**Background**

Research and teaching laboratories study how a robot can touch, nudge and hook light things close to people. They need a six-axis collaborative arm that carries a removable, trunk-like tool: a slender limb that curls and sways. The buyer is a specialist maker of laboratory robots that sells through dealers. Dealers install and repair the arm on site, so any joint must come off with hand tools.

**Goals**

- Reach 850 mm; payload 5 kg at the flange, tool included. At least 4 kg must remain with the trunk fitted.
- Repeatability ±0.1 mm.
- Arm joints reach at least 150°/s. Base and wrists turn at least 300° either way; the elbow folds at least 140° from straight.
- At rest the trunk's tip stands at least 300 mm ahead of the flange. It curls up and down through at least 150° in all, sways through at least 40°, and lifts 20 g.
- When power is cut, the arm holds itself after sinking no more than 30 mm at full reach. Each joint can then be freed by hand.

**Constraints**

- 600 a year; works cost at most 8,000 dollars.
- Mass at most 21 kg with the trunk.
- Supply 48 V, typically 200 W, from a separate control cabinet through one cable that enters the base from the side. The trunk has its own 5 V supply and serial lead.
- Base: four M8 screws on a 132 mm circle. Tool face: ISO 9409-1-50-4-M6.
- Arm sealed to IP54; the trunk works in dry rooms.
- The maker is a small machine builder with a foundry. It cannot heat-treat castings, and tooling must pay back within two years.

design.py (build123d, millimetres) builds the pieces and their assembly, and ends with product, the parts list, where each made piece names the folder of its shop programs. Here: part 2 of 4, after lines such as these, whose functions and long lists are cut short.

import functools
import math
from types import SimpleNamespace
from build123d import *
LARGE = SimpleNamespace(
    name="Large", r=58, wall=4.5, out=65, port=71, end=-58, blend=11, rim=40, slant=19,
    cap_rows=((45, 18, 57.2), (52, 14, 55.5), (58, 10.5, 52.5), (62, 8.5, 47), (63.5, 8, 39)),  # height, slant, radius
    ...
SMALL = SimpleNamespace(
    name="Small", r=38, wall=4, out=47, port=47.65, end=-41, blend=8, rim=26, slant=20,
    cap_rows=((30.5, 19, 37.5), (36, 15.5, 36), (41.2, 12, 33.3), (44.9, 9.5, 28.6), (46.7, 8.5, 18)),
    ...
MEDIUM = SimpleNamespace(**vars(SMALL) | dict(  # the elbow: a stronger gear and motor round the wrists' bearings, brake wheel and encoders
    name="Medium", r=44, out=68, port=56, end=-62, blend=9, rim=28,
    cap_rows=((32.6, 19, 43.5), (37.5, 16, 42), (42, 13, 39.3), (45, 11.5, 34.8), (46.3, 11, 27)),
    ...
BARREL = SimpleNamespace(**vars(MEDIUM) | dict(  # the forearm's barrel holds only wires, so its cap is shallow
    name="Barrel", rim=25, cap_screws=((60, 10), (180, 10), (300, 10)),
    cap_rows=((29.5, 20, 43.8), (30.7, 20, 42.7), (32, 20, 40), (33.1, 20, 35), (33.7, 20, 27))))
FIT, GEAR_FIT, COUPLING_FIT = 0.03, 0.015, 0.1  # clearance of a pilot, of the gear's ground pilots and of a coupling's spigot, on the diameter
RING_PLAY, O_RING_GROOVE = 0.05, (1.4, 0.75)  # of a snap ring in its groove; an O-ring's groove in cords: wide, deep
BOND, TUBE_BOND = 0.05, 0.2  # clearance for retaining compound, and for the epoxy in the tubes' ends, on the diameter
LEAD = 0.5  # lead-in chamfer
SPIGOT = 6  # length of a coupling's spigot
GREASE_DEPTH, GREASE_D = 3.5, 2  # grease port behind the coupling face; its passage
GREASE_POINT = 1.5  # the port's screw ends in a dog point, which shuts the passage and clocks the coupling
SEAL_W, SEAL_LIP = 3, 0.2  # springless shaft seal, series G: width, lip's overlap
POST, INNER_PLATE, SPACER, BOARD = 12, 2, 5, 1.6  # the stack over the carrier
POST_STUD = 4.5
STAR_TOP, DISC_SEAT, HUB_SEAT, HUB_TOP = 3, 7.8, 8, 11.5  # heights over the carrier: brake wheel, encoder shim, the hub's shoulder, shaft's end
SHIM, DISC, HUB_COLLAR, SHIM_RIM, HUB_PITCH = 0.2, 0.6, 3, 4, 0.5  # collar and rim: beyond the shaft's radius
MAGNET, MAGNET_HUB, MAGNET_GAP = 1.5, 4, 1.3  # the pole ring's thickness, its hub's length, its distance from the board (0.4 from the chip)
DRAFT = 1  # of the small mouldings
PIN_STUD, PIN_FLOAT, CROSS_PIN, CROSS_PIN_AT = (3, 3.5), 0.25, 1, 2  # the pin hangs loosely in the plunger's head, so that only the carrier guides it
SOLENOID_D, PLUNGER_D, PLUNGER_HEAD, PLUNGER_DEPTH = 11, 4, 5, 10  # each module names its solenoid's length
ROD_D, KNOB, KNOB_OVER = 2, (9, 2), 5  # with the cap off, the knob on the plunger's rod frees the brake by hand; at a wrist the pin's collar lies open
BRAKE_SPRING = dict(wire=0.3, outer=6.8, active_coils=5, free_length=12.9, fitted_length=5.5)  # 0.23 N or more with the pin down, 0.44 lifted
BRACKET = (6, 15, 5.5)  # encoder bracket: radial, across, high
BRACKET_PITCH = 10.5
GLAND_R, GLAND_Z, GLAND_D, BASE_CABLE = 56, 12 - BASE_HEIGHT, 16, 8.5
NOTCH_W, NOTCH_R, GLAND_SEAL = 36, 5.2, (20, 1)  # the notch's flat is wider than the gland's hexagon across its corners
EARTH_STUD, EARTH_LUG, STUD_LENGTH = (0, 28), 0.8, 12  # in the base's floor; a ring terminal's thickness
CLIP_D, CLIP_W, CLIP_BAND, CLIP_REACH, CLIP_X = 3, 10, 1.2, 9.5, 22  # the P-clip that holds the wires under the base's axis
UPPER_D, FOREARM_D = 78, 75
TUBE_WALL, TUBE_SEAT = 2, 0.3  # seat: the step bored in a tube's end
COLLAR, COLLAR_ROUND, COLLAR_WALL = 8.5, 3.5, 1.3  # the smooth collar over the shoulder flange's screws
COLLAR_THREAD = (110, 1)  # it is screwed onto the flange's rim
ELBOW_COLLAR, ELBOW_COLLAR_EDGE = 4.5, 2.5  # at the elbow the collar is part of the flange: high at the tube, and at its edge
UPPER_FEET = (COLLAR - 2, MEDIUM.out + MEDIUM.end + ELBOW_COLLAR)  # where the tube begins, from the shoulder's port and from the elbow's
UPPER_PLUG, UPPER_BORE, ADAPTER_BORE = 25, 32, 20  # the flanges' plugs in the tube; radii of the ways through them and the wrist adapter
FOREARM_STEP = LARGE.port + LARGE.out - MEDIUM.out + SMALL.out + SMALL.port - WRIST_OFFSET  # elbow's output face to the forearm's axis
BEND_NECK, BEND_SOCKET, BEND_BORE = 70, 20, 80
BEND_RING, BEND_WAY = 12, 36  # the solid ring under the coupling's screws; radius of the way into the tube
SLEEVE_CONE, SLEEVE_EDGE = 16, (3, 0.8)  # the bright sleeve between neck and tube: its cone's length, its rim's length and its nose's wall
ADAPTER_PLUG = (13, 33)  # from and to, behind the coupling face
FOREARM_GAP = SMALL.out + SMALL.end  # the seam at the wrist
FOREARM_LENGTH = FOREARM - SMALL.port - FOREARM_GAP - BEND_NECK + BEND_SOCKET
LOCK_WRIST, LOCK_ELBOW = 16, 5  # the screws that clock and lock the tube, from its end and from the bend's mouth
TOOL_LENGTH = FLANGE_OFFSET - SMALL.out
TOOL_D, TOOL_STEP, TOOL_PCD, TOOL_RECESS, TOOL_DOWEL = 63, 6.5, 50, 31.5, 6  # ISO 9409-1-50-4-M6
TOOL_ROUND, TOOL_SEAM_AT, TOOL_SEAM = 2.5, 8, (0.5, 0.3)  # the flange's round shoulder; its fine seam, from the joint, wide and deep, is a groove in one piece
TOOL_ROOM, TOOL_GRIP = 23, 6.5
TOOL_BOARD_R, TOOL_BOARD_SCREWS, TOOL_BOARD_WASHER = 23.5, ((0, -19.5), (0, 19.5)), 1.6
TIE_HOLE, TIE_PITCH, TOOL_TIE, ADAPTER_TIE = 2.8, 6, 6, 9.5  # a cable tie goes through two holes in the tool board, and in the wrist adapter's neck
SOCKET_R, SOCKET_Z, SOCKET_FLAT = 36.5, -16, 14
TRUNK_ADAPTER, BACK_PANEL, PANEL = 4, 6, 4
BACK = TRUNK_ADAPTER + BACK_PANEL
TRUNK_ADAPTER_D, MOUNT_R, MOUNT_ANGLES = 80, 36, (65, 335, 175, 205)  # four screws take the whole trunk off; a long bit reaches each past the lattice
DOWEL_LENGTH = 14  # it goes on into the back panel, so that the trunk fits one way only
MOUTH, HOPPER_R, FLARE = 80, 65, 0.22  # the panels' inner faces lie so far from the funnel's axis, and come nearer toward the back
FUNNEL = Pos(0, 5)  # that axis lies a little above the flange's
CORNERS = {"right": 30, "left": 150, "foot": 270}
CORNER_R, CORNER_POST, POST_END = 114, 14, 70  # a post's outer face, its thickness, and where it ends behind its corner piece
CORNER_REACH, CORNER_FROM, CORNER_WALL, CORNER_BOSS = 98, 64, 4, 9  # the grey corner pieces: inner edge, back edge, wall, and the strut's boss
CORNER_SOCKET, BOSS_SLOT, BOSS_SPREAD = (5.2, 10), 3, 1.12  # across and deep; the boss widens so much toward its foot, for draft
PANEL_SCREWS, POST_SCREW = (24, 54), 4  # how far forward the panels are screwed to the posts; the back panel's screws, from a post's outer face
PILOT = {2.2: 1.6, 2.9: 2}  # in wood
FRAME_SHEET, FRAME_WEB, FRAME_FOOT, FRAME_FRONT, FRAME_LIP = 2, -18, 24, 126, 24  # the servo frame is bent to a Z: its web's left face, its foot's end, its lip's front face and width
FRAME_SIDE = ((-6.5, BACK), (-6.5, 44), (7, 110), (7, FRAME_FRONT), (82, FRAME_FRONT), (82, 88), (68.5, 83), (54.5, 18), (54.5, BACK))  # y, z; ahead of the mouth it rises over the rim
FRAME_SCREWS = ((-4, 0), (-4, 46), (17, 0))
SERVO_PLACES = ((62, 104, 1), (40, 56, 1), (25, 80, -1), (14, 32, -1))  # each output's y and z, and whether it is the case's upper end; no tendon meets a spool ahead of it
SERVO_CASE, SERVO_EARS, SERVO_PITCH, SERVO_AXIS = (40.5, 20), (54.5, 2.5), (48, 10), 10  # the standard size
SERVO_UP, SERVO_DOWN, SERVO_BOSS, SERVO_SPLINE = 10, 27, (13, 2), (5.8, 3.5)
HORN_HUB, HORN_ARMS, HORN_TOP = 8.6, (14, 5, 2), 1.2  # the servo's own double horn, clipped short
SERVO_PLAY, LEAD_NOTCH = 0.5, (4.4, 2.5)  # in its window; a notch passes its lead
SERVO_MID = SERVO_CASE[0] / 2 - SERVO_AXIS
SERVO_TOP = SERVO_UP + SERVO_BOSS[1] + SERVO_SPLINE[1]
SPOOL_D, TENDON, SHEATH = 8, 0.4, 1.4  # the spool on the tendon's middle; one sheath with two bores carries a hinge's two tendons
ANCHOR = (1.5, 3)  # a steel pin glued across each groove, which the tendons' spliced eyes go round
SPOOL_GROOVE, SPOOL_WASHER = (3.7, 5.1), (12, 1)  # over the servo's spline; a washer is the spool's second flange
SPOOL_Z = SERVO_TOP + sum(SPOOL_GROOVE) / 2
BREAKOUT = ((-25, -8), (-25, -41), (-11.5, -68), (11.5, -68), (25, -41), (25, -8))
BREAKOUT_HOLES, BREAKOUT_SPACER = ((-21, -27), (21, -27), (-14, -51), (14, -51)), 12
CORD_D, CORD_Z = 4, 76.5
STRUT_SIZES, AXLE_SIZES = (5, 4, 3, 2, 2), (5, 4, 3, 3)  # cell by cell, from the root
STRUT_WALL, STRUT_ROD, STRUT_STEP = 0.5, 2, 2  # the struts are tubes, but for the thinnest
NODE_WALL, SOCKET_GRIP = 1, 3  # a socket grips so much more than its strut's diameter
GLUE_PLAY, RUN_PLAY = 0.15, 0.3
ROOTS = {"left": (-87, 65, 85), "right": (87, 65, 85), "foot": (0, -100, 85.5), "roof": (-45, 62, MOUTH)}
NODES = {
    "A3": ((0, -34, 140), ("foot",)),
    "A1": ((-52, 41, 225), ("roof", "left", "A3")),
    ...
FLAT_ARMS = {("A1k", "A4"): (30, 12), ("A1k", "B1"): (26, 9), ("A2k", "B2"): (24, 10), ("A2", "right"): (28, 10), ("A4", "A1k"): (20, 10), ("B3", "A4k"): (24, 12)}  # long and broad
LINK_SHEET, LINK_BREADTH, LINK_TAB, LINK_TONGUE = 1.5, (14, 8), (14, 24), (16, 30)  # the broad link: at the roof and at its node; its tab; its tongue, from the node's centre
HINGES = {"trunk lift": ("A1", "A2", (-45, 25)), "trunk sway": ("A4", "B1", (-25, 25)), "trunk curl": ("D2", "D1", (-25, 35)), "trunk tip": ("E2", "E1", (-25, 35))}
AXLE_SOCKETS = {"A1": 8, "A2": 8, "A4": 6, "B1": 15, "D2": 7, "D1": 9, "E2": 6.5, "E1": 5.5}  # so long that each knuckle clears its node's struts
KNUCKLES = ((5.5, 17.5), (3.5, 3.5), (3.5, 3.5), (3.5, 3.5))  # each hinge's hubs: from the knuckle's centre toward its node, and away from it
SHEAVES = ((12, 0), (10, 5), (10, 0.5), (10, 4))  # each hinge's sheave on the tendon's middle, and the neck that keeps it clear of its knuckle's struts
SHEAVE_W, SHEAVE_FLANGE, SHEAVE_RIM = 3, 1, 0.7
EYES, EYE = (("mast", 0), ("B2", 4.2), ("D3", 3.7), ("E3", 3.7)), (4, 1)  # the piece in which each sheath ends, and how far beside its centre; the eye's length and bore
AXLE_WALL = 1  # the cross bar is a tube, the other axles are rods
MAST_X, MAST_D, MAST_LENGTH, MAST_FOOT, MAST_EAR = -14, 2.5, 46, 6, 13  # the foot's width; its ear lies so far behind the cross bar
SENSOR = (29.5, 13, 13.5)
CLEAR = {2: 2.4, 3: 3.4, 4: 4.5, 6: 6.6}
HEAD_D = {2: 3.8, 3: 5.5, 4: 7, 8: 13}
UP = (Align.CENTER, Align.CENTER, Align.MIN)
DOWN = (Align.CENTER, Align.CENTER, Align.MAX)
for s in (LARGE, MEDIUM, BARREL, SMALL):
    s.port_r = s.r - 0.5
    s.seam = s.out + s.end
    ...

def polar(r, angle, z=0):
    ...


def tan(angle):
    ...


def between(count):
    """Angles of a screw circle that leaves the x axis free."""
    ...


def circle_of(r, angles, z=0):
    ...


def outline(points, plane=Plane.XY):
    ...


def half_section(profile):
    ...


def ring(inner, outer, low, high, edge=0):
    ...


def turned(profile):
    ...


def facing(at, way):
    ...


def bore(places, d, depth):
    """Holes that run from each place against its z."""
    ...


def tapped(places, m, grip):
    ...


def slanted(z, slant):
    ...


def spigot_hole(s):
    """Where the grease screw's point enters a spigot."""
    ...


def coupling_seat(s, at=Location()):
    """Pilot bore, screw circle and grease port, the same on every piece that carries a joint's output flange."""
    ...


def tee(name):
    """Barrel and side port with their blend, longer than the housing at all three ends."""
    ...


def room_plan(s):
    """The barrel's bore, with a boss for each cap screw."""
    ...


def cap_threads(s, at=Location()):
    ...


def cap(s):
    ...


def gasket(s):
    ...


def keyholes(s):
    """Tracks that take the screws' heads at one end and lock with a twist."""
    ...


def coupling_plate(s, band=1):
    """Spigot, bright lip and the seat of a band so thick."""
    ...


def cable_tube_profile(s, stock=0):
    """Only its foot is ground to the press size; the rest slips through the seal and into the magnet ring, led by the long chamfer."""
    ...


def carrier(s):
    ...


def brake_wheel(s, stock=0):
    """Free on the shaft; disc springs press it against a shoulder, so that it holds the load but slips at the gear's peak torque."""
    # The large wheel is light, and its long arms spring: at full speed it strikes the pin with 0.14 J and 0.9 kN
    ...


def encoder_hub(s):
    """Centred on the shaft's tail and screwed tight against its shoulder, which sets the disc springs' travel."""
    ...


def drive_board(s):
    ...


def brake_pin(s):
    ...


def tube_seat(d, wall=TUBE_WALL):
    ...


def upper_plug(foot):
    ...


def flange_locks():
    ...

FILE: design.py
def shoulder_flange_profile():
    s, rim = LARGE, COLLAR_THREAD[0] / 2
    return [(UPPER_BORE, -SPIGOT, 1), *coupling_plate(s)[:2], (rim, 0, 0.3), (rim, s.plate, 0.3), (UPPER_D / 2, s.plate), *upper_plug(UPPER_FEET[0])]


def make_shoulder_flange():
    s = LARGE
    with BuildPart() as flange:
        revolve(half_section(shoulder_flange_profile()))
        bore(circle_of(s.coupler_r, between(s.couplers), s.plate), CLEAR[s.m], s.plate)
        bore([spigot_hole(s)], GREASE_D, 2 * GREASE_POINT)
        bore(flange_locks()[:1], 3, 9)
    return flange.part


def collar_profile(threaded=True):
    (d, pitch), s, tube, ceiling = COLLAR_THREAD, LARGE, (UPPER_D + RUN_PLAY) / 2, COLLAR - COLLAR_WALL
    core = (d - pitch) / 2
    mouth = [(core, s.plate + 0.2), (d / 2, s.plate + 0.2), (d / 2, 0)] if threaded else [(core, 0)]
    return [(s.port_r, 0), (s.port_r, COLLAR, *[COLLAR_ROUND] * (not threaded)), (tube, COLLAR, 0.2), (tube, ceiling), (core, ceiling, 1.5), *mouth]


def make_collar():
    """Unscrewed, it slides up the tube and lets a spanner at the flange's screws."""
    with BuildPart() as collar:
        revolve(half_section(collar_profile()))
        fillet(collar.edges().filter_by(GeomType.CIRCLE).group_by(SortBy.RADIUS)[-1].sort_by(Axis.Z)[-1], COLLAR_ROUND)
    return collar.part


def elbow_flange_profile():
    """A keyhole plate, a groove for the screws' heads under the rubber ring, the collar and the plug."""
    s, foot = MEDIUM, UPPER_FEET[1]
    way = s.spigot_r - 5
    return [(way, -SPIGOT, 1), *coupling_plate(s, 0.1)[:-1], (s.gear_r - 0.1, s.plate), (s.spigot_r, s.plate), (s.spigot_r, s.seam), (s.port_r, s.seam), (s.port_r, s.seam + ELBOW_COLLAR_EDGE),
            *upper_plug(foot), (UPPER_BORE, foot + 2), (way, foot + 2, 1)]


def make_elbow_flange():
    with BuildPart() as flange:
        revolve(half_section(elbow_flange_profile()))
        extrude(keyholes(MEDIUM), MEDIUM.plate, mode=Mode.SUBTRACT)
        bore([spigot_hole(MEDIUM)], GREASE_D, 2 * GREASE_POINT)
        bore(flange_locks()[1:], 3, 9)
    return flange.part


def bend_top():
    """The frame in which the forearm's barrel has the elbow housing's tee, and takes its cap."""
    return Location(Plane((0, 0, -FOREARM_STEP), x_dir=(-1, 0, 0), z_dir=(0, 0, -1)))


def bend_mouth():
    return Location(Plane((-BEND_NECK, 0, -FOREARM_STEP), x_dir=(0, -1, 0), z_dir=(-1, 0, 0)))


def sleeve_lock():
    """Under the neck, in its mouth's frame."""
    return facing((MEDIUM.port_r, 0, -LOCK_ELBOW), (1, 0, 0))


def bend_room():
    """The cored room, open to the coupling, the cap and the tube."""
    s = MEDIUM
    with BuildPart() as room:
        extrude(bend_top() * Pos(0, 0, BEND_RING - FOREARM_STEP) * room_plan(s), 3 * s.r)
        fillet(room.edges().group_by(Axis.Z)[-1], 2)
        with Locations(bend_mouth()):
            Cylinder(BEND_WAY, 2 * (BEND_NECK - s.r / 2))
        Cylinder(s.spigot_r - 2, 2 * BEND_RING + 2)
    return room.part


def make_elbow_bend():
    """A straight barrel on the elbow's output flange, closed by a cap; the forearm leaves its side through a neck that is all but flush."""
    s, r = BARREL, BEND_BORE / 2
    with BuildPart() as bend:
        add(bend_top() * tee(MEDIUM.name))
        split(bisect_by=Plane.XY, keep=Keep.BOTTOM)
        split(bisect_by=Plane.YZ.offset(-BEND_NECK))
        split(bisect_by=Plane(bend_top() * Location(slanted(s.rim, s.slant))), keep=Keep.BOTTOM)
        add(bend_room(), mode=Mode.SUBTRACT)
        revolve(bend_mouth() * half_section([(0, 0), (r + LEAD, 0), (r, -LEAD), (r, -BEND_SOCKET), (0, -BEND_SOCKET)]), bend_mouth().z_axis, mode=Mode.SUBTRACT)
        coupling_seat(s)
        cap_threads(s, bend_top())
        bore([bend_mouth() * sleeve_lock() * Pos(0, 0, 1)], 3, 7)
    return bend.part


def forearm_sleeve_profile():
    inner, outer, (rim, nose) = (FOREARM_D + TUBE_BOND) / 2, (BEND_BORE - TUBE_BOND) / 2, SLEEVE_EDGE
    return [(inner, LEAD - BEND_SOCKET), (outer, LEAD - BEND_SOCKET, LEAD), (outer, 0), (MEDIUM.port_r - 1, 0), (MEDIUM.port_r - 1, rim), (inner + nose, SLEEVE_CONE), (inner, SLEEVE_CONE, 0.2)]


def make_forearm_sleeve():
    with BuildPart() as sleeve:
        revolve(half_section(forearm_sleeve_profile()))
        bore([sleeve_lock()], 3.1, 8)
    return sleeve.part


def forearm_tube_profile():
    r, seat, deep = FOREARM_D / 2, tube_seat(FOREARM_D), ADAPTER_PLUG[1] - FOREARM_GAP
    return [(seat, 0, LEAD), (r, 0), (r, FOREARM_LENGTH, LEAD), (r - TUBE_WALL, FOREARM_LENGTH, LEAD), (r - TUBE_WALL, deep), (seat, deep)]


def forearm_locks():
    return [facing(polar(FOREARM_D / 2, a, z), polar(1, a)) for a, z in ((180, LOCK_WRIST), (270, FOREARM_LENGTH - BEND_SOCKET + LOCK_ELBOW))]


def make_forearm_tube():
    with BuildPart() as tube:
        revolve(half_section(forearm_tube_profile()))
        bore(forearm_locks(), 3.1, 4)
    return tube.part


def wrist_adapter_profile():
    s, plug, (start, end) = SMALL, tube_seat(FOREARM_D) - TUBE_BOND / 2, ADAPTER_PLUG
    return [(ADAPTER_BORE, -SPIGOT, 1), *coupling_plate(s)[:-1], (s.gear_r - 1, s.plate), (s.spigot_r, s.plate), (s.spigot_r, start), (plug, start), (plug, end, 1), (29, end, 1), (29, start + 5), (ADAPTER_BORE, start + 5, 1)]


def adapter_tie_holes():
    return [facing((side * TIE_PITCH / 2, SMALL.spigot_r, ADAPTER_TIE), (0, 1, 0)) for side in (-1, 1)]


def make_wrist_adapter():
    with BuildPart() as adapter:
        revolve(half_section(wrist_adapter_profile()))
        extrude(keyholes(SMALL), SMALL.plate, mode=Mode.SUBTRACT)
        bore([spigot_hole(SMALL)], GREASE_D, 2 * GREASE_POINT)
        bore(adapter_tie_holes(), TIE_HOLE, 7)
        bore([facing((-tube_seat(FOREARM_D), 0, FOREARM_GAP + LOCK_WRIST), (-1, 0, 0))], 3, 7)
    return adapter.part


def tool_flange_profile(shoulder_round=()):
    s, z = SMALL, -TOOL_LENGTH
    return [(0, z + 6), (TOOL_RECESS / 2, z + 6), (TOOL_RECESS / 2, z, LEAD), (TOOL_D / 2, z, 1), (TOOL_D / 2, z + TOOL_STEP), (s.port_r, z + TOOL_STEP, *shoulder_round), (s.port_r, 0, 0.3),
            (s.spigot_r, 0, LEAD), (s.spigot_r, -TOOL_ROOM, 1), (0, -TOOL_ROOM)]


def tool_holes():
    """The dowel's, then the four screws'."""
    return circle_of(TOOL_PCD / 2, [180, *between(4)], -TOOL_LENGTH)


def make_tool_flange():
    r, holes = SMALL.port_r, [facing(p, (0, 0, -1)) for p in tool_holes()]
    with BuildPart() as flange:
        revolve(half_section(tool_flange_profile()))
        fillet(flange.edges().filter_by(GeomType.CIRCLE).group_by(SortBy.RADIUS)[-1].sort_by(Axis.Z)[0], TOOL_ROUND)
        revolve(half_section(ring(r - TOOL_SEAM[1], r + 1, -TOOL_SEAM_AT - TOOL_SEAM[0], -TOOL_SEAM_AT)), mode=Mode.SUBTRACT)
        coupling_seat(SMALL)
        tapped(holes[1:], 6, TOOL_GRIP)
        bore(holes[:1], TOOL_DOWEL, TOOL_GRIP)
        with Locations(*holes):
            Cone(TOOL_DOWEL / 2 - LEAD, TOOL_DOWEL / 2 + LEAD, 2 * LEAD, align=DOWN, mode=Mode.SUBTRACT)
        tapped([(*p, -TOOL_ROOM) for p in TOOL_BOARD_SCREWS], 3, 6)
        with Locations((-SOCKET_R, 0, SOCKET_Z)):  # flat and M8 x 0.5 for the tool socket
            Box(5, 30, SOCKET_FLAT, align=(Align.MAX, Align.CENTER, Align.CENTER), mode=Mode.SUBTRACT)
        bore([facing((-SOCKET_R, 0, SOCKET_Z), (-1, 0, 0))], 8, 13)
    return flange.part


def make_tool_board():
    with BuildPart() as board:
        with BuildSketch():
            Circle(TOOL_BOARD_R)
        extrude(amount=BOARD)
        bore([(*p, BOARD) for p in TOOL_BOARD_SCREWS], 3.2, BOARD)
        bore([(TOOL_TIE, side * TIE_PITCH / 2, BOARD) for side in (-1, 1)], TIE_HOLE, BOARD)
    return board.part


# ---- Hopper
def trunk_adapter_profile():
    spigot = (TOOL_RECESS - FIT) / 2  # ISO 9409-1-50-4-M6
    return [(10, -4, LEAD), (spigot, -4, LEAD), (spigot, 0), (TRUNK_ADAPTER_D / 2, 0, 0.3), (TRUNK_ADAPTER_D / 2, TRUNK_ADAPTER, 0.3), (10, TRUNK_ADAPTER, LEAD)]


def make_trunk_adapter():
    with BuildPart() as adapter:
        revolve(half_section(trunk_adapter_profile()))
        bore(circle_of(TOOL_PCD / 2, between(4), TRUNK_ADAPTER), CLEAR[6], TRUNK_ADAPTER)
        bore([(0, TOOL_PCD / 2, TRUNK_ADAPTER)], TOOL_DOWEL, TRUNK_ADAPTER)
        bore(circle_of(MOUNT_R, MOUNT_ANGLES, TRUNK_ADAPTER), 3, TRUNK_ADAPTER)
    return adapter.part


def side(angle, out=0):
    """A facet: its direction, its distance in the mouth, and its flare."""
    return angle, HOPPER_R + out * math.hypot(1, FLARE), FLARE


def tip(angle, out=0):
    """A corner's facet flares twice as much as the sides, and so keeps its width."""
    return angle, CORNER_R + out, 2 * FLARE


def distance(facet, z):
    return facet[1] - facet[2] * (MOUTH - z)


def meet(a, b, z):
    """Where two facets meet, z ahead of the tool face."""
    m, n = polar(1, a[0]), polar(1, b[0])
    cross = m.X * n.Y - m.Y * n.X
    return Vector((distance(a, z) * n.Y - distance(b, z) * m.Y) / cross, (distance(b, z) * m.X - distance(a, z) * n.X) / cross, z)


def round_about(facets, z):
    return [meet(a, b, z) for a, b in zip(facets, facets[1:] + facets[:1])]


def facet_plane(facet):
    """At a facet's back edge: x round the hopper, y forward, z outward."""
    return Plane(polar(distance(facet, BACK), facet[0], BACK), x_dir=polar(1, facet[0] + 90), z_dir=polar(1, facet[0], -facet[2]))


def own_frame(facet):
    return Location(facet_plane(facet)).inverse()


def panel_end():
    """The corners of a panel's end on its +x side, in its own frame."""
    return [facet_plane(side(0)).to_local_coords(meet(side(0, out), tip(60), z)) for out, z in ((0, BACK), (0, MOUTH), (PANEL, MOUTH), (PANEL, BACK))]


def post_end(z):
    return [facet_plane(tip(0)).to_local_coords(p) for p in round_about([side(-60), tip(0), side(60), tip(0, -CORNER_POST)], z)]


def panel_screws(angle, ends=(-60, 60)):
    """On a panel's outer face, over the middle of each post's side."""
    out = facet_plane(side(angle)).z_dir
    return [facing(meet(side(angle), tip(angle + end, -CORNER_POST / 2), z) + out * PANEL, out) for end in ends for z in PANEL_SCREWS]


def post_screw(angle):
    return facing(polar(distance(tip(angle), BACK) - POST_SCREW, angle, TRUNK_ADAPTER), (0, 0, -1))


def post_holes():
    """The pilots' mouths, in the post's own frame."""
    return [own_frame(tip(0)) * at for at in [*(screw * Pos(0, 0, -PANEL) for a in (-60, 60) for screw in panel_screws(a, [-a])), post_screw(0) * Pos(0, 0, -BACK_PANEL)]]


def panel_holes(roof):
    return [own_frame(side(90)) * at for at in panel_screws(90) + [FUNNEL.inverse() * link_frame() * Pos(*p, PANEL) for p in link_screws()] * roof]


def panel(roof):
    """All four edges are bevelled: it stands on the back panel, and ends flush with the posts and with the mouth."""
    with BuildPart() as sheet:
        ConvexPolyhedron([(hand * p.X, p.Y, p.Z) for p in panel_end() for hand in (-1, 1)])
        bore(panel_holes(roof), CLEAR[2], PANEL)
    return sheet.part


def make_corner_post():
    with BuildPart() as post:
        ConvexPolyhedron(post_end(BACK) + post_end(POST_END))
        bore(post_holes(), PILOT[2.2], 9.5)
    return post.part


def back_panel_holes():
    """Those that are drilled, with their sizes."""
    return ({(p.X, p.Y): CLEAR[3] for p in circle_of(MOUNT_R, MOUNT_ANGLES)} | {tuple((FUNNEL * post_screw(a)).position)[:2]: CLEAR[2] for a in CORNERS.values()}
            | dict.fromkeys(FRAME_SCREWS + BREAKOUT_HOLES, PILOT[2.9]))


def make_back_panel():
    with BuildPart() as sheet:
        extrude(FUNNEL * outline(round_about([facet for a in CORNERS.values() for facet in (tip(a), side(a + 60, PANEL))], BACK)), BACK_PANEL, dir=(0, 0, 1))
        bore(circle_of(TOOL_PCD / 2, between(4), BACK_PANEL), 11, BACK_PANEL)  # the flange screws' heads locate the trunk
        bore([(0, TOOL_PCD / 2, BACK_PANEL)], TOOL_DOWEL + LEAD, BACK_PANEL)
        for p, size in back_panel_holes().items():
            bore([(*p, BACK_PANEL)], size, BACK_PANEL)
    return sheet.part


def corner_block(out, reach, back, front):
    """Round the corner on the x axis, from a reach outward; back and front are depths at the reach and at the tip."""
    return [meet(side(a, PANEL + out), across, z) for a in (-60, 60) for depths in (back, front) for across, z in zip(((0, reach, 0), tip(0, out)), depths)]


def corner_room():
    with BuildPart() as room:
        ConvexPolyhedron(corner_block(BOND, CORNER_REACH - 1, (CORNER_FROM - 2,) * 2, (MOUTH + 0.3, MOUTH)))
    return room.part


def corner_socket(name):
    """At the floor of the strut's socket, in the corner's frame."""
    return Rot(0, 0, -CORNERS[name]) * FUNNEL.inverse() * facing(centre(name), toward(name, neighbours(name)[0]))


def corner_holes(name):
    """Place, diameter and depth of the strut's socket, and of the cord's outlet in the foot."""
    outlet = (facing((CORNER_R + 2 * CORNER_WALL, 0, CORD_Z), (1, 0, 0)), CORD_D + 0.5, 3 * CORNER_WALL)
    return [(corner_socket(name) * Pos(0, 0, CORNER_SOCKET[1]), *CORNER_SOCKET)] + [outlet] * (name == "foot")


def moulded_corner(name):
    """A collar that is pushed onto a corner from outside and glued; the funnel's flare keeps it from being pulled forward."""
    front, socket = MOUTH + CORNER_WALL, Plane(corner_socket(name))
    boss = [p for p in hexagon_at(socket, CORNER_BOSS, 0) + hexagon_at(socket, CORNER_BOSS - 1, CORNER_SOCKET[1]) if p.Z > front + 0.5]
    middle = sum(boss, Vector()) / len(boss)
    with BuildPart() as collar:
        ConvexPolyhedron(corner_block(CORNER_WALL, CORNER_REACH, (CORNER_FROM, CORNER_FROM + 0.4), (front, front)))
        chamfer(collar.edges().group_by(Axis.Z)[-1].sort_by(Axis.X)[1:], 1)
        ConvexPolyhedron(boss + [Vector(p.X, p.Y, front) for p in (middle + (p - middle) * BOSS_SPREAD for p in boss)])
        with BuildSketch(Plane((socket.origin.X, socket.origin.Y, front), x_dir=(socket.z_dir.X, socket.z_dir.Y, 0))):  # a slot cores the boss out to two cheeks
            Rectangle(30, BOSS_SLOT)
        extrude(amount=15, taper=-DRAFT, mode=Mode.SUBTRACT)
        add(corner_room(), mode=Mode.SUBTRACT)
        if name == "foot":  # the cord leaves between the post's end and the collar's face, and is tied to a finger
            with BuildSketch(Plane((CORNER_R - 1, 0, CORD_Z - CORD_D + 0.4), x_dir=(0, 1, 0), z_dir=(-1, 0, 0))):
                Rectangle(4, 2.4)
            extrude(amount=CORNER_R - CORNER_REACH - 2, taper=DRAFT)
    return collar.part


def corner(name):
    with BuildPart() as collar:
        add(moulded_corner(name))
        for at, d, depth in corner_holes(name):
            bore([at], d, depth)
        with Locations(corner_socket(name)):  # the drill's point
            Cone(0.1, CORNER_SOCKET[0] / 2, 1.5, align=DOWN, mode=Mode.SUBTRACT)
    return collar.part

def servo_place(k):
    """On the web's left face, which the ears lie on: z along the output, x toward the output's end of the case."""
    y, z, end = SERVO_PLACES[k]
    return Location(Plane((FRAME_WEB, y, z), x_dir=(0, end, 0), z_dir=(-1, 0, 0)))


def ear_holes(z):
    return [Vector(a * SERVO_PITCH[0] / 2 - SERVO_MID, b * SERVO_PITCH[1] / 2, z) for a in (-1, 1) for b in (-1, 1)]


def adjuster_place(k):
    """On the lip's front face, in the plane of a spool's groove."""
    return Pos(FRAME_WEB - SPOOL_Z, SERVO_PLACES[k][0], FRAME_FRONT)


def servo_window():
    with BuildSketch() as window:
        with Locations((-SERVO_MID, 0)):
            RectangleRounded(SERVO_CASE[0] + SERVO_PLAY, SERVO_CASE[1] + SERVO_PLAY, 1)
        with Locations((SERVO_AXIS, 0)):
            RectangleRounded(2 * LEAD_NOTCH[1], LEAD_NOTCH[0], 2)
        with Locations(*ear_holes(0)):
            Circle(1.2)
    return window.sketch


def frame_foot_holes():
    return [Vector(*p) for p in FRAME_SCREWS] + circle_of(MOUNT_R, MOUNT_ANGLES[:1])


def bent_strip(points, sheet):
    """The section of a sheet, given by its corners; each bend has an inner radius of one thickness."""
    half = len(points) // 2
    with BuildSketch() as section:
        Polygon(*points, align=None)
        for k in range(1, half - 1):
            pair, ends = (Vector(points[k]), Vector(points[-1 - k])), (Vector(points[k - 1]) + Vector(points[k + 1])) / 2
            for p, radius in zip(sorted(pair, key=lambda p: (p - ends).length), (sheet, 2 * sheet)):
                fillet(section.vertices().sort_by_distance(p)[0], radius)
    return section.sketch


def make_servo_frame():
    t, x, lip = FRAME_SHEET, FRAME_WEB, FRAME_WEB - FRAME_LIP
    section = bent_strip([(FRAME_FOOT, BACK), (x, BACK), (x, FRAME_FRONT - t), (lip, FRAME_FRONT - t), (lip, FRAME_FRONT), (x + t, FRAME_FRONT), (x + t, BACK + t), (FRAME_FOOT, BACK + t)], t)
    with BuildPart() as frame:
        extrude(Plane.XZ * section, 2 * HOPPER_R, both=True)
        extrude(outline(FRAME_SIDE, Plane.YZ), HOPPER_R, both=True, mode=Mode.INTERSECT)
        for k in range(len(SERVO_PLACES)):
            extrude(servo_place(k) * servo_window(), t, dir=(1, 0, 0), mode=Mode.SUBTRACT)
            bore([adjuster_place(k)], 3, t)
        bore([p + (0, 0, BACK + t) for p in frame_foot_holes()], CLEAR[3], t)
    return frame.part


def make_spool():
    """A slot in its skirt takes the horn's arms."""
    core, skirt, (low, high) = (SPOOL_D - TENDON) / 2, HORN_TOP - HORN_ARMS[2], SPOOL_GROOVE
    hub, rim = (HORN_HUB + RUN_PLAY) / 2, HORN_ARMS[0] / 2
    with BuildPart() as spool:
        revolve(half_section([(hub, skirt), (rim, skirt), (rim - 0.1, low), (core, low), (core, high), (1.6, high), (1.6, HORN_TOP), (hub, HORN_TOP)]))
        with Locations((0, 0, HORN_TOP)):
            Box(2 * rim + 1, HORN_ARMS[1] + RUN_PLAY, HORN_ARMS[2], align=DOWN, mode=Mode.SUBTRACT)
        anchor_seat(spool_anchor(), (0, high - low))
    return spool.part


def spool_anchor():
    return Pos(0, SPOOL_D / 2, SPOOL_GROOVE[1])


def make_breakout_board():
    with BuildPart() as board:
        extrude(outline(BREAKOUT), BOARD, dir=(0, 0, 1))
        bore([(*p, BOARD) for p in BREAKOUT_HOLES], 3.2, BOARD)
    return board.part


# ---- Lattice
STRUTS = [(source, name) for name, (_, sources) in NODES.items() for source in sources] + [hinge[:2] for hinge in HINGES.values()]
AXLE_MATE = {p: q for a, b, _ in HINGES.values() for p, q in ((a, b), (b, a))}


def hinge_of(name):
    return next(k for k, hinge in enumerate(HINGES.values()) if name[:2] in hinge)


def cell_of(name):
    return 0 if name in ROOTS else hinge_of(name) + 1 if name.endswith("k") else cell_of(NODES[name][1][0])


def strut_d(name):
    return STRUT_SIZES[cell_of(name)]


def centre(name):
    if name.endswith("k"):
        return centre(name[:-1]) + toward(name[:-1], AXLE_MATE[name[:-1]]) * (AXLE_SOCKETS[name[:-1]] + RUN_PLAY + KNUCKLES[hinge_of(name)][0])
    return Vector(ROOTS[name] if name in ROOTS else NODES[name][0])


def toward(a, b):
    return (centre(b) - centre(a)).normalized()


def neighbours(name):
    return [a if b == name else b for a, b in STRUTS if name in (a, b)]


def set_back(name, far):
    """How far from a node's centre a strut must end to clear the others; in a knuckle a wall keeps the glue from the axle."""
    if name in ROOTS:
        return 0
    r, angles = strut_d(name) / 2, [toward(name, far).get_angle(toward(name, other)) for other in neighbours(name) if other != far]
    clear = (r + 0.2) / tan(min([90, *angles]) / 2)
    if name[:2] not in AXLE_MATE:
        return clear
    slope, wall = math.radians(toward(name, far).get_angle(toward(name, AXLE_MATE[name[:2]]))), NODE_WALL if name.endswith("k") else 0.2
    return max(clear, (AXLE_SIZES[hinge_of(name)] / 2 + wall + r * abs(math.cos(slope))) / math.sin(slope))


def strut_length(a, b):
    return int(((centre(b) - centre(a)).length - set_back(a, b) - set_back(b, a)) // STRUT_STEP * STRUT_STEP)


def strut_end(name, far):
    spare = (centre(far) - centre(name)).length - strut_length(name, far) - set_back(name, far) - set_back(far, name)
    return set_back(name, far) + spare * (0 if name in ROOTS else 1 if far in ROOTS else 0.5)


def along(name, far):
    """From a node's centre: z along a strut, y as nearly toward the front as may be; on a strut that runs back to the hopper, sideways."""
    way = toward(name, far)
    across = link_frame().x_axis.direction if far == "roof" else Vector(1, 0, 0) if far in ROOTS else Vector(0, 0, 1)
    return Plane((0, 0, 0), x_dir=across.cross(way), z_dir=way)


def hexagon_at(plane, flats, z):
    return [plane.from_local_coords(p) for p in circle_of(flats / math.sqrt(3), range(0, 360, 60), z)]


def oblong_at(plane, broad, thick, z):
    return [plane.from_local_coords((a * broad / 2, b * thick / 2, z)) for a in (-1, 1) for b in (-1, 1)]


def socketed(name):
    return [far for far in neighbours(name) if far != AXLE_MATE.get(name)]


def gusset(name, more=()):
    """A faceted block that is spanned between its sockets' mouths, with its flat arms."""
    d, points = strut_d(name), list(more)
    flats = d + 2 * NODE_WALL
    for far in socketed(name):
        if far == "roof":
            points += [p for z in (0, LINK_TONGUE[1]) for p in oblong_at(along(name, far), LINK_BREADTH[1] + 2.4 * NODE_WALL, LINK_SHEET + 2.4 * NODE_WALL, z)]
        else:
            points += [p for z in (0, strut_end(name, far) + SOCKET_GRIP + d) for p in hexagon_at(along(name, far), flats, z)]
    ConvexPolyhedron(points)
    for (near, far), (length, broad) in FLAT_ARMS.items():
        if near == name:
            ConvexPolyhedron([p for z, wide in ((1, d), (0.4 * length, broad), (length, 0.75 * broad)) for p in oblong_at(along(name, far), wide, flats + 0.2, z)])


def sockets(name):
    """A node goes onto its first strut; those that follow are pushed in through it."""
    for k, far in enumerate(socketed(name)):
        if far == "roof":
            with Locations(along(name, far).offset(LINK_TONGUE[0])):
                Box(LINK_BREADTH[1] + GLUE_PLAY, LINK_SHEET + GLUE_PLAY, LINK_TONGUE[1], align=UP, mode=Mode.SUBTRACT)
        else:
            with Locations(along(name, far).offset(-15 if name in NODES and far in NODES[name][1][1:] else strut_end(name, far))):
                Cylinder((strut_d(name) + GLUE_PLAY) / 2 + 0.005 * k, 60, align=UP, mode=Mode.SUBTRACT)


def hinge_frame(k):
    """At a hinge's first node: z along the axle, x toward the piece that its tendons come from."""
    a, b, _ = list(HINGES.values())[k]
    back, axis = Vector(0, 0, -1) if k == 0 else centre(EYES[k][0]) - centre(a), toward(a, b)
    return Location(Plane(centre(a), x_dir=back - axis * back.dot(axis), z_dir=axis))


def sheave_at(k):
    return AXLE_SOCKETS[list(HINGES.values())[k][0]] + RUN_PLAY + sum(KNUCKLES[k]) + SHEAVES[k][1] + SHEAVE_W / 2


def eye(k):
    """Where a sheath ends, in its sheave's plane: z toward the sheave."""
    (name, beside), at = EYES[k], Plane(hinge_frame(k))
    spot = Vector(MAST_EAR if k == 0 else at.to_local_coords(centre(name)).X, beside)
    return hinge_frame(k) * Location(Plane(spot + (0, 0, sheave_at(k)), x_dir=(0, 0, 1), z_dir=-spot))


def eye_block(at):
    return [p for z in (-EYE[0] / 2, EYE[0] / 2) for p in hexagon_at(Plane(at), SHEATH + 2.2 * NODE_WALL, z)]


def eye_holes(at):
    """The tendons' bore, and the sheath's seat behind it."""
    bore([at * FLIP], EYE[1], 3 * EYE[0])
    bore([at], SHEATH + GLUE_PLAY, 3 * EYE[0])


def node(name):
    eyes = [Pos(-centre(name)) * eye(k) for k, (holder, _) in enumerate(EYES) if holder == name]
    with BuildPart() as block:
        gusset(name, [p for at in eyes for p in eye_block(at)])
        if name in AXLE_MATE:
            d, at = AXLE_SIZES[hinge_of(name)], along(name, AXLE_MATE[name])
            ConvexPolyhedron([p for z in (-d, AXLE_SOCKETS[name]) for p in hexagon_at(at, d + 2.3 * NODE_WALL, z)])
            with Locations(at):
                Cylinder((d + GLUE_PLAY) / 2 - 0.01, 60, mode=Mode.SUBTRACT)
        sockets(name)
        for at in eyes:
            eye_holes(at)
    return block.part


def axle_ends(k):
    a, b, _ = list(HINGES.values())[k]
    return -AXLE_SIZES[k], round((centre(b) - centre(a)).length) + AXLE_SIZES[k]


def axle(k):
    r = AXLE_SIZES[k] / 2
    return turned(ring(r - AXLE_WALL if k == 0 else 0, r, *axle_ends(k)))


def anchor_seat(at, groove):
    """A hole for the anchor pin from its place down, and room round it in the groove, which lies so far below."""
    bore([at], ANCHOR[0] + GLUE_PLAY, ANCHOR[1])
    bore([at * Pos(0, 0, -groove[0])], ANCHOR[0] + 2 * TENDON + 0.4, groove[1] - groove[0])


def sheave_anchor(k):
    return hinge_frame(k) * Pos(ANCHOR[0] / 2 + TENDON - SHEAVES[k][0] / 2, 0, sheave_at(k) + SHEAVE_W / 2)


def knuckle(name):
    k = hinge_of(name)
    driven = list(HINGES.values())[k][0] == name[:-1]
    (outer, inner), (sheave, neck), at = KNUCKLES[k], SHEAVES[k], along(name[:-1], name)
    with BuildPart() as hub:
        gusset(name)
        ConvexPolyhedron([p for z in (-outer, inner + neck * driven) for p in hexagon_at(at, AXLE_SIZES[k] + 2.5 * NODE_WALL, z)])
        if driven:
            low, rim, axis = inner + neck, sheave / 2 + SHEAVE_RIM, Location(at).z_axis
            revolve(at * half_section(ring(0, rim, low, low + SHEAVE_W)), axis)
            revolve(at * half_section(ring((sheave - TENDON) / 2, rim + 0.1, low + SHEAVE_FLANGE, low + SHEAVE_W - SHEAVE_FLANGE)), axis, mode=Mode.SUBTRACT)
            anchor_seat(Pos(-centre(name)) * sheave_anchor(k), (SHEAVE_FLANGE, SHEAVE_W - SHEAVE_FLANGE))
        with Locations(at):
            Cylinder((AXLE_SIZES[k] + RUN_PLAY) / 2, 60, mode=Mode.SUBTRACT)
        sockets(name)
    return hub.part


def strut(d, length):
    return turned(ring(d / 2 - STRUT_WALL if d > STRUT_ROD else 0, d / 2, 0, length))


def link_frame():
    """On the roof's inner face, over the link's root: y toward its node, z outward."""
    roof = Plane(FUNNEL * Location(facet_plane(side(90))))
    root, end = (roof.to_local_coords(centre(name)) for name in ("roof", "A1"))
    return Location(roof) * Location(Plane((root.X, root.Y, 0), x_dir=(end.Y - root.Y, root.X - end.X, 0), z_dir=(0, 0, 1)))


def link_screws():
    return [(4 - LINK_TAB[0], -share * LINK_TAB[1]) for share in (0.25, 0.75)]


def link_blade():
    """Its outline (y, z) under the bend, from the tab's front end round the tongue to the tab's back end."""
    flat, (root, tongue), bend = Plane(link_frame()).to_local_coords, LINK_BREADTH, 2 * LINK_SHEET
    edge = [flat(centre("A1") + along("A1", "roof").from_local_coords((hand * tongue / 2, 0, z))) for hand, z in ((1, LINK_TONGUE[1] + 2), (1, LINK_TONGUE[0]), (-1, LINK_TONGUE[0]), (-1, LINK_TONGUE[1] + 2))]
    return [(0, -bend - 1), *[(p.Y, p.Z) for p in (edge if edge[0].Z > edge[-1].Z else edge[::-1])], (0, -bend - 1 - root), (-LINK_TAB[1], -root)]


def make_broad_link():
    """A flat blade from the roof to the cross bar's left end; its tab is screwed under the roof."""
    t, (wide, long) = LINK_SHEET, LINK_TAB
    section = bent_strip([(-wide, 0), (t / 2, 0), (t / 2, -MOUTH), (-t / 2, -MOUTH), (-t / 2, -t), (-wide, -t)], t)
    with BuildPart() as link:
        extrude(Plane.XZ * section, 3 * MOUTH, both=True)
        extrude(outline([(-long, 0), (0, 0), *link_blade()], Plane.YZ), wide, both=True, mode=Mode.INTERSECT)
        bore(link_screws(), 1.8, t)
    return link.part


def mast_frame():
    return Pos(MAST_X, *NODES["A1"][0][1:]) * Rot(-90, 0, 0)


def make_mast_foot():
    """Glued on the cross bar beside the lift's sheave; that hinge's sheath ends in its ear."""
    d, ear = AXLE_SIZES[0], mast_frame().inverse() * eye(0)
    with BuildPart() as foot:
        Cylinder(d / 2 + 1.4, MAST_FOOT, rotation=(0, 90, 0))
        Cone(MAST_FOOT / 2 - 0.1, 2.4, 11, align=UP)
        Box(MAST_FOOT - 1, MAST_EAR + EYE[0] / 2, 3, align=(Align.CENTER, Align.MIN, Align.CENTER))
        ConvexPolyhedron(eye_block(ear) + eye_block(Pos(MAST_FOOT / 2, 0) * ear))
        Cylinder((d + GLUE_PLAY) / 2, MAST_FOOT, rotation=(0, 90, 0), mode=Mode.SUBTRACT)
        bore([(0, 0, 11)], MAST_D + GLUE_PLAY, 7)
        eye_holes(ear)
    return foot.part


def make_mast():
    with BuildPart() as rod:
        Cylinder(MAST_D / 2, MAST_LENGTH, align=UP)
    return rod.part


def make_sensor_cradle():
    with BuildPart() as cradle:
        with Locations((4, 0, 1)):
            Box(SENSOR[0] + 3.2, 10, SENSOR[1] + 2, align=UP)
        fillet(cradle.edges().filter_by(Axis.Y).group_by(Axis.Z)[0], 2)
        with Locations((4, 0, 3)):
            Box(SENSOR[0] + 0.2, 10, SENSOR[1], align=UP, mode=Mode.SUBTRACT)
        with Locations((0, 0, 1)):
            Cone(2.5, 3, 6, align=DOWN)
        bore([(0, 0, 0)], MAST_D + GLUE_PLAY, 5)
    return cradle.part


# ---- Bought units and standard parts
def raceway(s, play):
    """The crossed rollers' track, from the output side inward; the rollers are left out."""
    low, high = s.face + s.spline, s.seat - s.hat
    r, middle = s.race_r + play, (low + high) / 2
    return [(r, middle - 2.5), (r + 2.5, middle), (r, middle + 2.5)]


def gear_ring(s):
    with BuildPart() as outer:
        low, high = s.face + s.spline, s.seat - s.hat
        revolve(half_section([(s.gear_r - GEAR_FIT / 2, high), (s.gear_r - GEAR_FIT / 2, low, 0.2), (s.race_r + 0.03, low), *raceway(s, 0.03), (s.race_r + 0.03, high)]))
        bore(circle_of(s.gear_screw_r, between(s.gear_screws), s.seat), CLEAR[s.m], 30)
    return outer.part


def o_ring(size):
    with BuildPart() as seal:
        Torus(sum(size) / 2, size[1] / 2)
    return seal.part


def o_ring_groove(size, face, into):
    r, wide, deep = sum(size) / 2, O_RING_GROOVE[0] * size[1], O_RING_GROOVE[1] * size[1]
    revolve(half_section(ring(r - wide / 2, r + wide / 2, face, face + into * deep)), mode=Mode.SUBTRACT)


def flexspline(s):
    r, cup = s.gear_r - GEAR_FIT / 2, s.teeth_r - 0.1
    with BuildPart() as hat:
        revolve(half_section([(r, s.seat, LEAD), (s.race_r + 1, s.seat), (s.race_r + 1, s.seat - 1), (cup - 0.6, s.seat - 1), (cup - 0.6, s.face + 2), (cup, s.face + 2),
                              (cup, s.seat - 1.6), (s.race_r + 1, s.seat - 1.6), (s.race_r + 1, s.seat - s.hat), (r, s.seat - s.hat)]))
        bore(circle_of(s.gear_screw_r, between(s.gear_screws), s.seat), CLEAR[s.m], s.hat)
        o_ring_groove(s.hat_ring, s.seat, -1)
    return hat.part


def output_threads(s):
    return [(p, p + (0, 0, s.spline - 2)) for p in circle_of(s.output_screw_r, between(s.gear_screws), s.face)]


def circular_spline(s):
    low, high, pilot, step = s.face + s.spline, s.seat - s.hat - 0.5, s.register_r - FIT / 2, s.face + s.register + 0.5
    with BuildPart() as toothed:
        revolve(half_section([(s.teeth_r, s.face), (pilot, s.face, 0.3), (pilot, step), (s.spigot_r, step), (s.spigot_r, low), (s.race_r, low), *raceway(s, 0), (s.race_r, high),
                              (s.teeth_r + 1, high), (s.teeth_r + 1, low), (s.teeth_r, low)]))
        bore([end for _, end in output_threads(s)], s.m, s.spline)
        o_ring_groove(s.spline_ring, s.face, 1)
    return toothed.part


def wave_generator(s):
    r, low, pilot = s.teeth_r - 0.75, s.shaft_end - s.web, (s.nose + GEAR_FIT) / 2
    with BuildPart() as cam:
        revolve(half_section([(s.shaft_bore / 2, low), (r - 4.5, low), (r - 4.5, low + 1), (r - 1, low + 1), (r - 1, low), (r, low), (r, s.shaft_end + 1), (pilot + 3, s.shaft_end + 1),
                              (pilot + 3, s.shaft_end + 4), (pilot, s.shaft_end + 4, 0.3), (pilot, s.shaft_end), (s.shaft_bore / 2, s.shaft_end)]))
        bore(circle_of(s.wave_screw_r, between(4), s.shaft_end), CLEAR[s.wave_m], s.web)
    return cam.part


def stator(s):
    with BuildPart() as stack:
        with BuildSketch(Plane.XY.offset(s.stack_z)):
            Circle(s.stator / 2)
            Circle(s.stator_bore / 2, mode=Mode.SUBTRACT)
            with PolarLocations(s.stator_bore / 2, 18):
                Rectangle(2.4, 1.2, mode=Mode.SUBTRACT)
        extrude(amount=s.stack)
    return stack.part


def windings(s):
    inner, outer, top = s.stator_bore / 2 + 1.3, s.stator / 2 - s.stator_rim, s.stack_z + s.stack
    with BuildPart() as coils:
        for z, way in ((s.stack_z, -1), (top, 1)):
            revolve(half_section([(inner, z), (outer, z), (outer, z + way * s.coil, 1.2), (inner, z + way * s.coil, 1.2)]))
            with Locations((0, 0, z + way * s.coil)):
                with PolarLocations(s.lead_r, 18):
                    Box(outer - inner + 2, 0.8, s.coil * 1.5, mode=Mode.SUBTRACT)
    return coils.part


def rotor(s):
    with BuildPart() as magnets:
        with BuildSketch(Plane.XY.offset(s.stack_z - 2)):
            Circle(s.stator_bore / 2 - 0.6)
            with PolarLocations(s.stator_bore / 2 - 0.6, 20):
                Rectangle(4, 0.5, mode=Mode.SUBTRACT)
        extrude(amount=s.stack + 4)
        revolve(half_section([(0, s.stack_z - 2), (s.rotor_bore / 2 + 0.3, s.stack_z - 2), (s.rotor_bore / 2, s.stack_z - 1.7), (s.rotor_bore / 2, s.top), (0, s.top)]), mode=Mode.SUBTRACT)
    return magnets.part


def bearing_ring(sizes, outer):
    """The balls' track keeps the two rings together; the balls are left out."""
    bore_d, d, width = sizes
    r, seat = (bore_d + d) / 4 + 0.03 * outer, (d if outer else bore_d) / 2
    land = seat + (-1.2 if outer else 1.2)  # the seals between the rings lie back
    return turned([(seat, 0, 0.3), (land, 0), (land, 0.2), (r, 0.2), (r, width / 2 - 0.8), (r + 0.8, width / 2), (r, width / 2 + 0.8), (r, width - 0.2), (land, width - 0.2), (land, width), (seat, width, 0.3)])


def wave_washer(s):
    outside, inside, sheet, high = s.preload
    edges = [Edge.make_spline([polar(d / 2, a, (high - sheet) * math.cos(math.radians(1.5 * a)) ** 2) for a in range(0, 360, 10)], periodic=True) for d in (inside, outside)]
    with BuildPart() as washer:
        extrude(Face.make_surface_from_curves(*edges), sheet, dir=(0, 0, 1))
    return washer.part


def disc_spring(s):
    """Drawn free: the hub presses it down by its travel. The large ones stand on their inner edge, on the wheel's narrow core."""
    outside, inside, sheet, high = s.clutch
    foot, head = (inside, outside) if s is LARGE else (outside, inside)
    return turned([(foot / 2, 0), (foot / 2, sheet), (head / 2, high), (head / 2, high - sheet)])


def snap_ring(sizes, outward):
    """A flat ring without lugs; it stands outward or inward from its groove's floor."""
    groove, width, thick = sizes
    with BuildPart() as clip:
        revolve(half_section(ring(groove / 2, groove / 2 + outward * width, -thick, 0)), revolution_arc=350 if outward > 0 else 335)
    return clip.part


def grease_seal(s):
    """Pressed into the shaft's nose; its lip points to the gear and runs on the cable tube's hardened track."""
    r, tube = s.seal / 2 + 0.02, s.tube[0] / 2
    return turned([(r - 0.8, 0), (r, 0), (r, SEAL_W, 0.3), (tube + 0.5, SEAL_W), (tube - SEAL_LIP, 0.8), (tube + 0.2, 0.6), (tube + 0.8, SEAL_W - 0.8), (r - 0.8, SEAL_W - 0.8)])


def magnet_lock(s):
    return facing(((GEAR_FIT - s.tube[0]) / 2 - HUB_COLLAR, 0, 0.6 - MAGNET - MAGNET_HUB / 2), (-1, 0, 0))


def magnet_ring(s):
    """Its H7 bore slips over the cable tube's end, and comes off when its set screw is undone."""
    r, hub, lip, under = s.tube[0] / 2, s.tube[0] / 2 + HUB_COLLAR, s.liner_stop, 0.6 - MAGNET
    with BuildPart() as poles:
        revolve(half_section([(r, under - MAGNET_HUB, 0.3), (hub, under - MAGNET_HUB), (hub, under), (s.magnet_r, under), (s.magnet_r, 0.6), (lip, 0.6, 0.3), (lip, 0), (r, 0)]))
        bore([magnet_lock(s)], 2.5, HUB_COLLAR + 1)
    return poles.part


def make_encoder_sensor():
    slot = DISC_SEAT + SHIM + DISC / 2 - BRACKET[2]
    with BuildPart() as fork:
        Box(*BRACKET[:2], 2, align=UP)
        with Locations((-3.25, 0, 0)):
            Box(12.5, 6, 5.5, align=UP)
        with Locations((-9.5, 0, slot)):
            Box(6.2, 6, DISC + 1, mode=Mode.SUBTRACT)
        bore([(0, side * BRACKET_PITCH / 2, 2) for side in (-1, 1)], CLEAR[2], 2)
    return fork.part


def solenoid(s):
    r, rod = PLUNGER_D / 2 + 0.05, (ROD_D / 2 + 0.15) * s.knob
    return turned([(r, -INNER_PLATE), (3, -INNER_PLATE), (3, 0), (SOLENOID_D / 2, 0), (SOLENOID_D / 2, s.solenoid, LEAD), (rod, s.solenoid), (rod, PLUNGER_DEPTH), (r, PLUNGER_DEPTH)])


def cross_pin_place():
    return facing((PLUNGER_HEAD / 2, 0, CROSS_PIN_AT), (1, 0, 0))


def plunger(s):
    plate, socket, head = BRAKE_SPRING["fitted_length"] + INNER_PLATE, PIN_STUD[0] / 2 + PIN_FLOAT, PIN_STUD[1] + 1.3
    pole, knob = plate + PLUNGER_DEPTH, plate + s.solenoid + KNOB_OVER
    end = [(ROD_D / 2, pole), (ROD_D / 2, knob), (KNOB[0] / 2, knob, LEAD), (KNOB[0] / 2, knob + KNOB[1], LEAD), (0, knob + KNOB[1])] if s.knob else [(0, pole)]
    with BuildPart() as iron:
        revolve(half_section([(socket, PIN_FLOAT), (PLUNGER_HEAD / 2, PIN_FLOAT), (PLUNGER_HEAD / 2, head), (PLUNGER_D / 2, head), (PLUNGER_D / 2, pole), *end,
                              (0, PIN_STUD[1] + PIN_FLOAT), (socket, PIN_STUD[1] + PIN_FLOAT)]))
        bore([cross_pin_place()], CROSS_PIN, PLUNGER_HEAD)
    return iron.part


def hexagon(flats, z, height, mode=Mode.ADD):
    extrude(outline(circle_of(flats / math.sqrt(3), range(0, 360, 60)), Plane.XY.offset(z)), height, dir=(0, 0, 1), mode=mode)


def shank(m, length):
    return [(0, -length), (m / 2, -length, 0.12 * m), (m / 2, 0)]


def socket_screw(m, length):
    with BuildPart() as screw:
        revolve(half_section([*shank(m, length), (HEAD_D[m] / 2, 0), (HEAD_D[m] / 2, m, 0.1 * m), (0, m)]))
        hexagon({2: 1.5, 3: 2.5, 4: 3, 8: 6}[m], 0.45 * m, m, Mode.SUBTRACT)
    return screw.part


def pan_screw(m, length, head, high, key, point=0):
    stem = [(0, -length), (0.3, -length), (m / 2, point - length), (m / 2, 0)] if point else shank(m, length)
    with BuildPart() as screw:
        revolve(half_section([*stem, (head / 2, 0), (head / 2, 0.4 * high), (0.42 * head, 0.78 * high), (0.29 * head, high), (0, high)]))
        hexagon(key, 0.4 * high, high, Mode.SUBTRACT)
    return screw.part


def coupling_screw(s):
    flats, high = {3: (5.5, 2), 4: (7, 2.8)}[s.m]
    with BuildPart() as screw:
        revolve(half_section([*shank(s.m, s.coupler_length - 0.5), (s.keyhole / 2 - 0.3, 0), (s.keyhole / 2 - 0.3, 0.5), (0, 0.5)]))
        hexagon(flats, 0.5, high)
    return screw.part


def make_mount_screw():
    with BuildPart() as screw:
        add(Pos(0, 0, 0.5) * socket_screw(3, 12))
        Cylinder(3.5, 0.5, align=UP)
    return screw.part


def set_screw(m, length, dog=0):
    stem = [(0, -length), (GREASE_D / 2 - 0.02, -length, 0.2), (GREASE_D / 2 - 0.02, dog - length), (m / 2, dog - length, 0.2), (m / 2, 0)] if dog else shank(m, length)
    with BuildPart() as screw:
        revolve(half_section([*stem, (0, 0)]))
        hexagon(m / 2, -1.5, 1.5, Mode.SUBTRACT)
    return screw.part


def dowel(d, length):
    return turned([(0, 0), (d / 2, 0, d / 10), (d / 2, length, d / 10), (0, length)])


def make_standoff():
    with BuildPart() as post:
        hexagon(5.5, 0, POST)
        Cylinder(1.5, POST_STUD, align=DOWN)
        bore([(0, 0, POST)], 3, 8)
    return post.part


def make_earth_stud():
    return turned([(0, 0), (2, 0), (2, STUD_LENGTH, 0.45), (0, STUD_LENGTH)])


def make_earth_nut():
    with BuildPart() as nut:
        hexagon(7, 0, 3.2)
        revolve(half_section([(0, 3.2), (3.3, 3.2), (2.8, 5), (0, 5)]))
        bore([(0, 0, 5)], 4, 5)
    return nut.part


def make_p_clip():
    """Drawn shut: the wires run along y."""
    r, end = CLIP_D / 2 + CLIP_BAND, CLIP_REACH + CLIP_W / 2
    with BuildPart() as clip:
        with BuildSketch(Plane.XZ):
            Rectangle(end, 2 * CLIP_BAND, align=Align.MIN)
            with Locations((0, r)):
                Circle(r)
                Circle(CLIP_D / 2, mode=Mode.SUBTRACT)
        extrude(amount=CLIP_W / 2, both=True)
        fillet(clip.edges().filter_by(Axis.Z).group_by(Axis.X)[-1], 4)
        bore([(CLIP_REACH, 0, r)], CLEAR[4], r)
    return clip.part


def make_gland_seal():
    return turned(ring(GLAND_D / 2, GLAND_SEAL[0] / 2, 0, GLAND_SEAL[1]))


def make_barrel_adjuster():
    seat = (SHEATH + GLUE_PLAY) / 2
    return turned([(0.55, -10), (1.5, -10, 0.3), (1.5, 0), (2.75, 0), (2.75, 3, 0.3), (seat, 3), (seat, 1), (0.55, 1)])


def make_cable_gland():
    r = BASE_CABLE / 2
    with BuildPart() as gland:
        revolve(half_section([(r, -8), (GLAND_D / 2, -8), (GLAND_D / 2, 5.5), (10.6, 5.5), (10.6, 19.5), (7.6, 25), (r, 25)]))
        hexagon(19, 0, 3.5)
        bore([(0, 0, 4)], BASE_CABLE, 5)
    return gland.part


def make_tool_socket():
    with BuildPart() as socket:
        revolve(half_section([(0, -7), (4, -7), (4, 10, 0.4), (0, 10)]))
        hexagon(9, 0, 2)
        bore([(0, 0, 10), *circle_of(1.9, between(7), 10)], 0.7, 4)
    return socket.part


def make_socket_cap():
    return turned([(4, 3), (5, 3, 0.3), (5, 11, 0.8), (0, 11), (0, 10), (4, 10)])


def make_servo():
    with BuildPart() as case:
        with BuildSketch(Plane((-SERVO_MID, 0, -SERVO_DOWN))):
            RectangleRounded(*SERVO_CASE, 1.5)
        extrude(amount=SERVO_UP + SERVO_DOWN)
        chamfer(case.edges().group_by(Axis.Z)[0] + case.edges().group_by(Axis.Z)[-1], 0.8)
        with BuildSketch(Plane((-SERVO_MID, 0, 0))):
            RectangleRounded(SERVO_EARS[0], SERVO_CASE[1] - 1, 2)
        extrude(amount=SERVO_EARS[1])
        bore(ear_holes(SERVO_EARS[1]), CLEAR[3], SERVO_EARS[1])
        with BuildSketch(Plane.XY.offset(SERVO_UP)):
            Circle(SERVO_BOSS[0] / 2)
            with Locations((-9, 0)):
                Circle(4.5)
        extrude(amount=SERVO_BOSS[1])
        bore([(0, 0, SERVO_UP + SERVO_BOSS[1])], SERVO_SPLINE[0] + 0.2, 4)
    return case.part


def make_servo_output():
    low, r = SERVO_UP + SERVO_BOSS[1] - 4, SERVO_SPLINE[0] / 2
    return turned([(0, low), (r, low), (r, SERVO_TOP), (1.5, SERVO_TOP), (1.5, SERVO_TOP - 6), (0, SERVO_TOP - 6)])


def make_servo_horn():
    # Its 25 spline teeth are left out
    low, r = 0.5 - SERVO_SPLINE[1], SERVO_SPLINE[0] / 2
    with BuildPart() as horn:
        with BuildSketch(Plane.XY.offset(HORN_TOP)):
            Rectangle(*HORN_ARMS[:2])
        extrude(amount=-HORN_ARMS[2])
        revolve(half_section(ring(0, HORN_HUB / 2, low, HORN_TOP)))
        bore([(0, 0, 0)], 2 * r, SERVO_SPLINE[1])
        bore([(0, 0, HORN_TOP)], 3.2, HORN_TOP)
    return horn.part


def make_distance_sensor():
    with BuildPart() as sensor:
        Box(SENSOR[0], 10, SENSOR[1], align=UP)
        with BuildSketch(Plane.XZ.offset(5)):
            with Locations((0, SENSOR[1] / 2)):
                SlotOverall(SENSOR[0] - 1, 8.4)
        extrude(amount=SENSOR[2] - 10)
        bore([facing((x, 5 - SENSOR[2], SENSOR[1] / 2), (0, -1, 0)) for x in (-10, 10)], 6, 1)
    return sensor.part


# ---- The pieces that share a shape
def make_anchor_pin():
    return dowel(*ANCHOR)


def make_barrel_cap():
    return cap(BARREL)


def make_board_spacer():
    return turned(ring(1.6, 3, 0, SPACER))


def make_board_washer():
    return turned(ring(1.6, 3.5, 0, TOOL_BOARD_WASHER))


def make_brake_pin():
    return brake_pin(LARGE)


def make_breakout_spacer():
    return turned(ring(1.6, 3, 0, BREAKOUT_SPACER))


def make_cap_screw_m3x10():
    return pan_screw(3, 10, 5.6, 2.4, 2.5)


def make_cap_screw_m3x12():
    return pan_screw(3, 12, 5.6, 2.4, 2.5)


def make_cap_screw_m3x16():
    return pan_screw(3, 16, 5.6, 2.4, 2.5)


def make_cap_screw_m3x20():
    return pan_screw(3, 20, 5.6, 2.4, 2.5)


def make_cap_screw_m3x25():
    return pan_screw(3, 25, 5.6, 2.4, 2.5)


def make_cross_pin():
    return dowel(CROSS_PIN, PLUNGER_HEAD)


def make_curl_axle():
    return axle(2)


def make_dowel():
    return dowel(TOOL_DOWEL, DOWEL_LENGTH)


def make_flange_screw():
    return pan_screw(6, 10, 10.5, 3.3, 4)


def make_foot():
    return corner("foot")


def make_hub_set_screw():
    return set_screw(2.5, HUB_COLLAR)


def make_knuckle_a1():
    return knuckle("A1k")


def make_knuckle_a2():
    return knuckle("A2k")


def make_knuckle_a4():
    return knuckle("A4k")


def make_knuckle_b1():
    return knuckle("B1k")


def make_knuckle_d1():
    return knuckle("D1k")


def make_knuckle_d2():
    return knuckle("D2k")


def make_knuckle_e1():
    return knuckle("E1k")


def make_knuckle_e2():
    return knuckle("E2k")


def make_large_bore_ring():
    return snap_ring(LARGE.bore_ring, -1)


def make_large_brake_wheel():
    return brake_wheel(LARGE)


def make_large_cable_tube():
    return turned(cable_tube_profile(LARGE))


def make_large_cap():
    return cap(LARGE)


def make_large_cap_gasket():
    return gasket(LARGE)


def make_large_carrier():
    return carrier(LARGE)


def make_large_circular_spline():
    return circular_spline(LARGE)


def make_large_coupling_screw():
    return coupling_screw(LARGE)


def make_large_disc_spring():
    return disc_spring(LARGE)


def make_large_drive_board():
    return drive_board(LARGE)


def make_large_encoder_disc():
    return turned(ring(LARGE.tail / 2 + HUB_COLLAR, LARGE.disc_r, 0, DISC))

def make_large_encoder_hub():
    return encoder_hub(LARGE)


def make_large_encoder_shim():
    return turned(ring(LARGE.tail / 2 + HUB_COLLAR, LARGE.tail / 2 + SHIM_RIM, 0, SHIM))


def make_large_flexspline():
    return flexspline(LARGE)
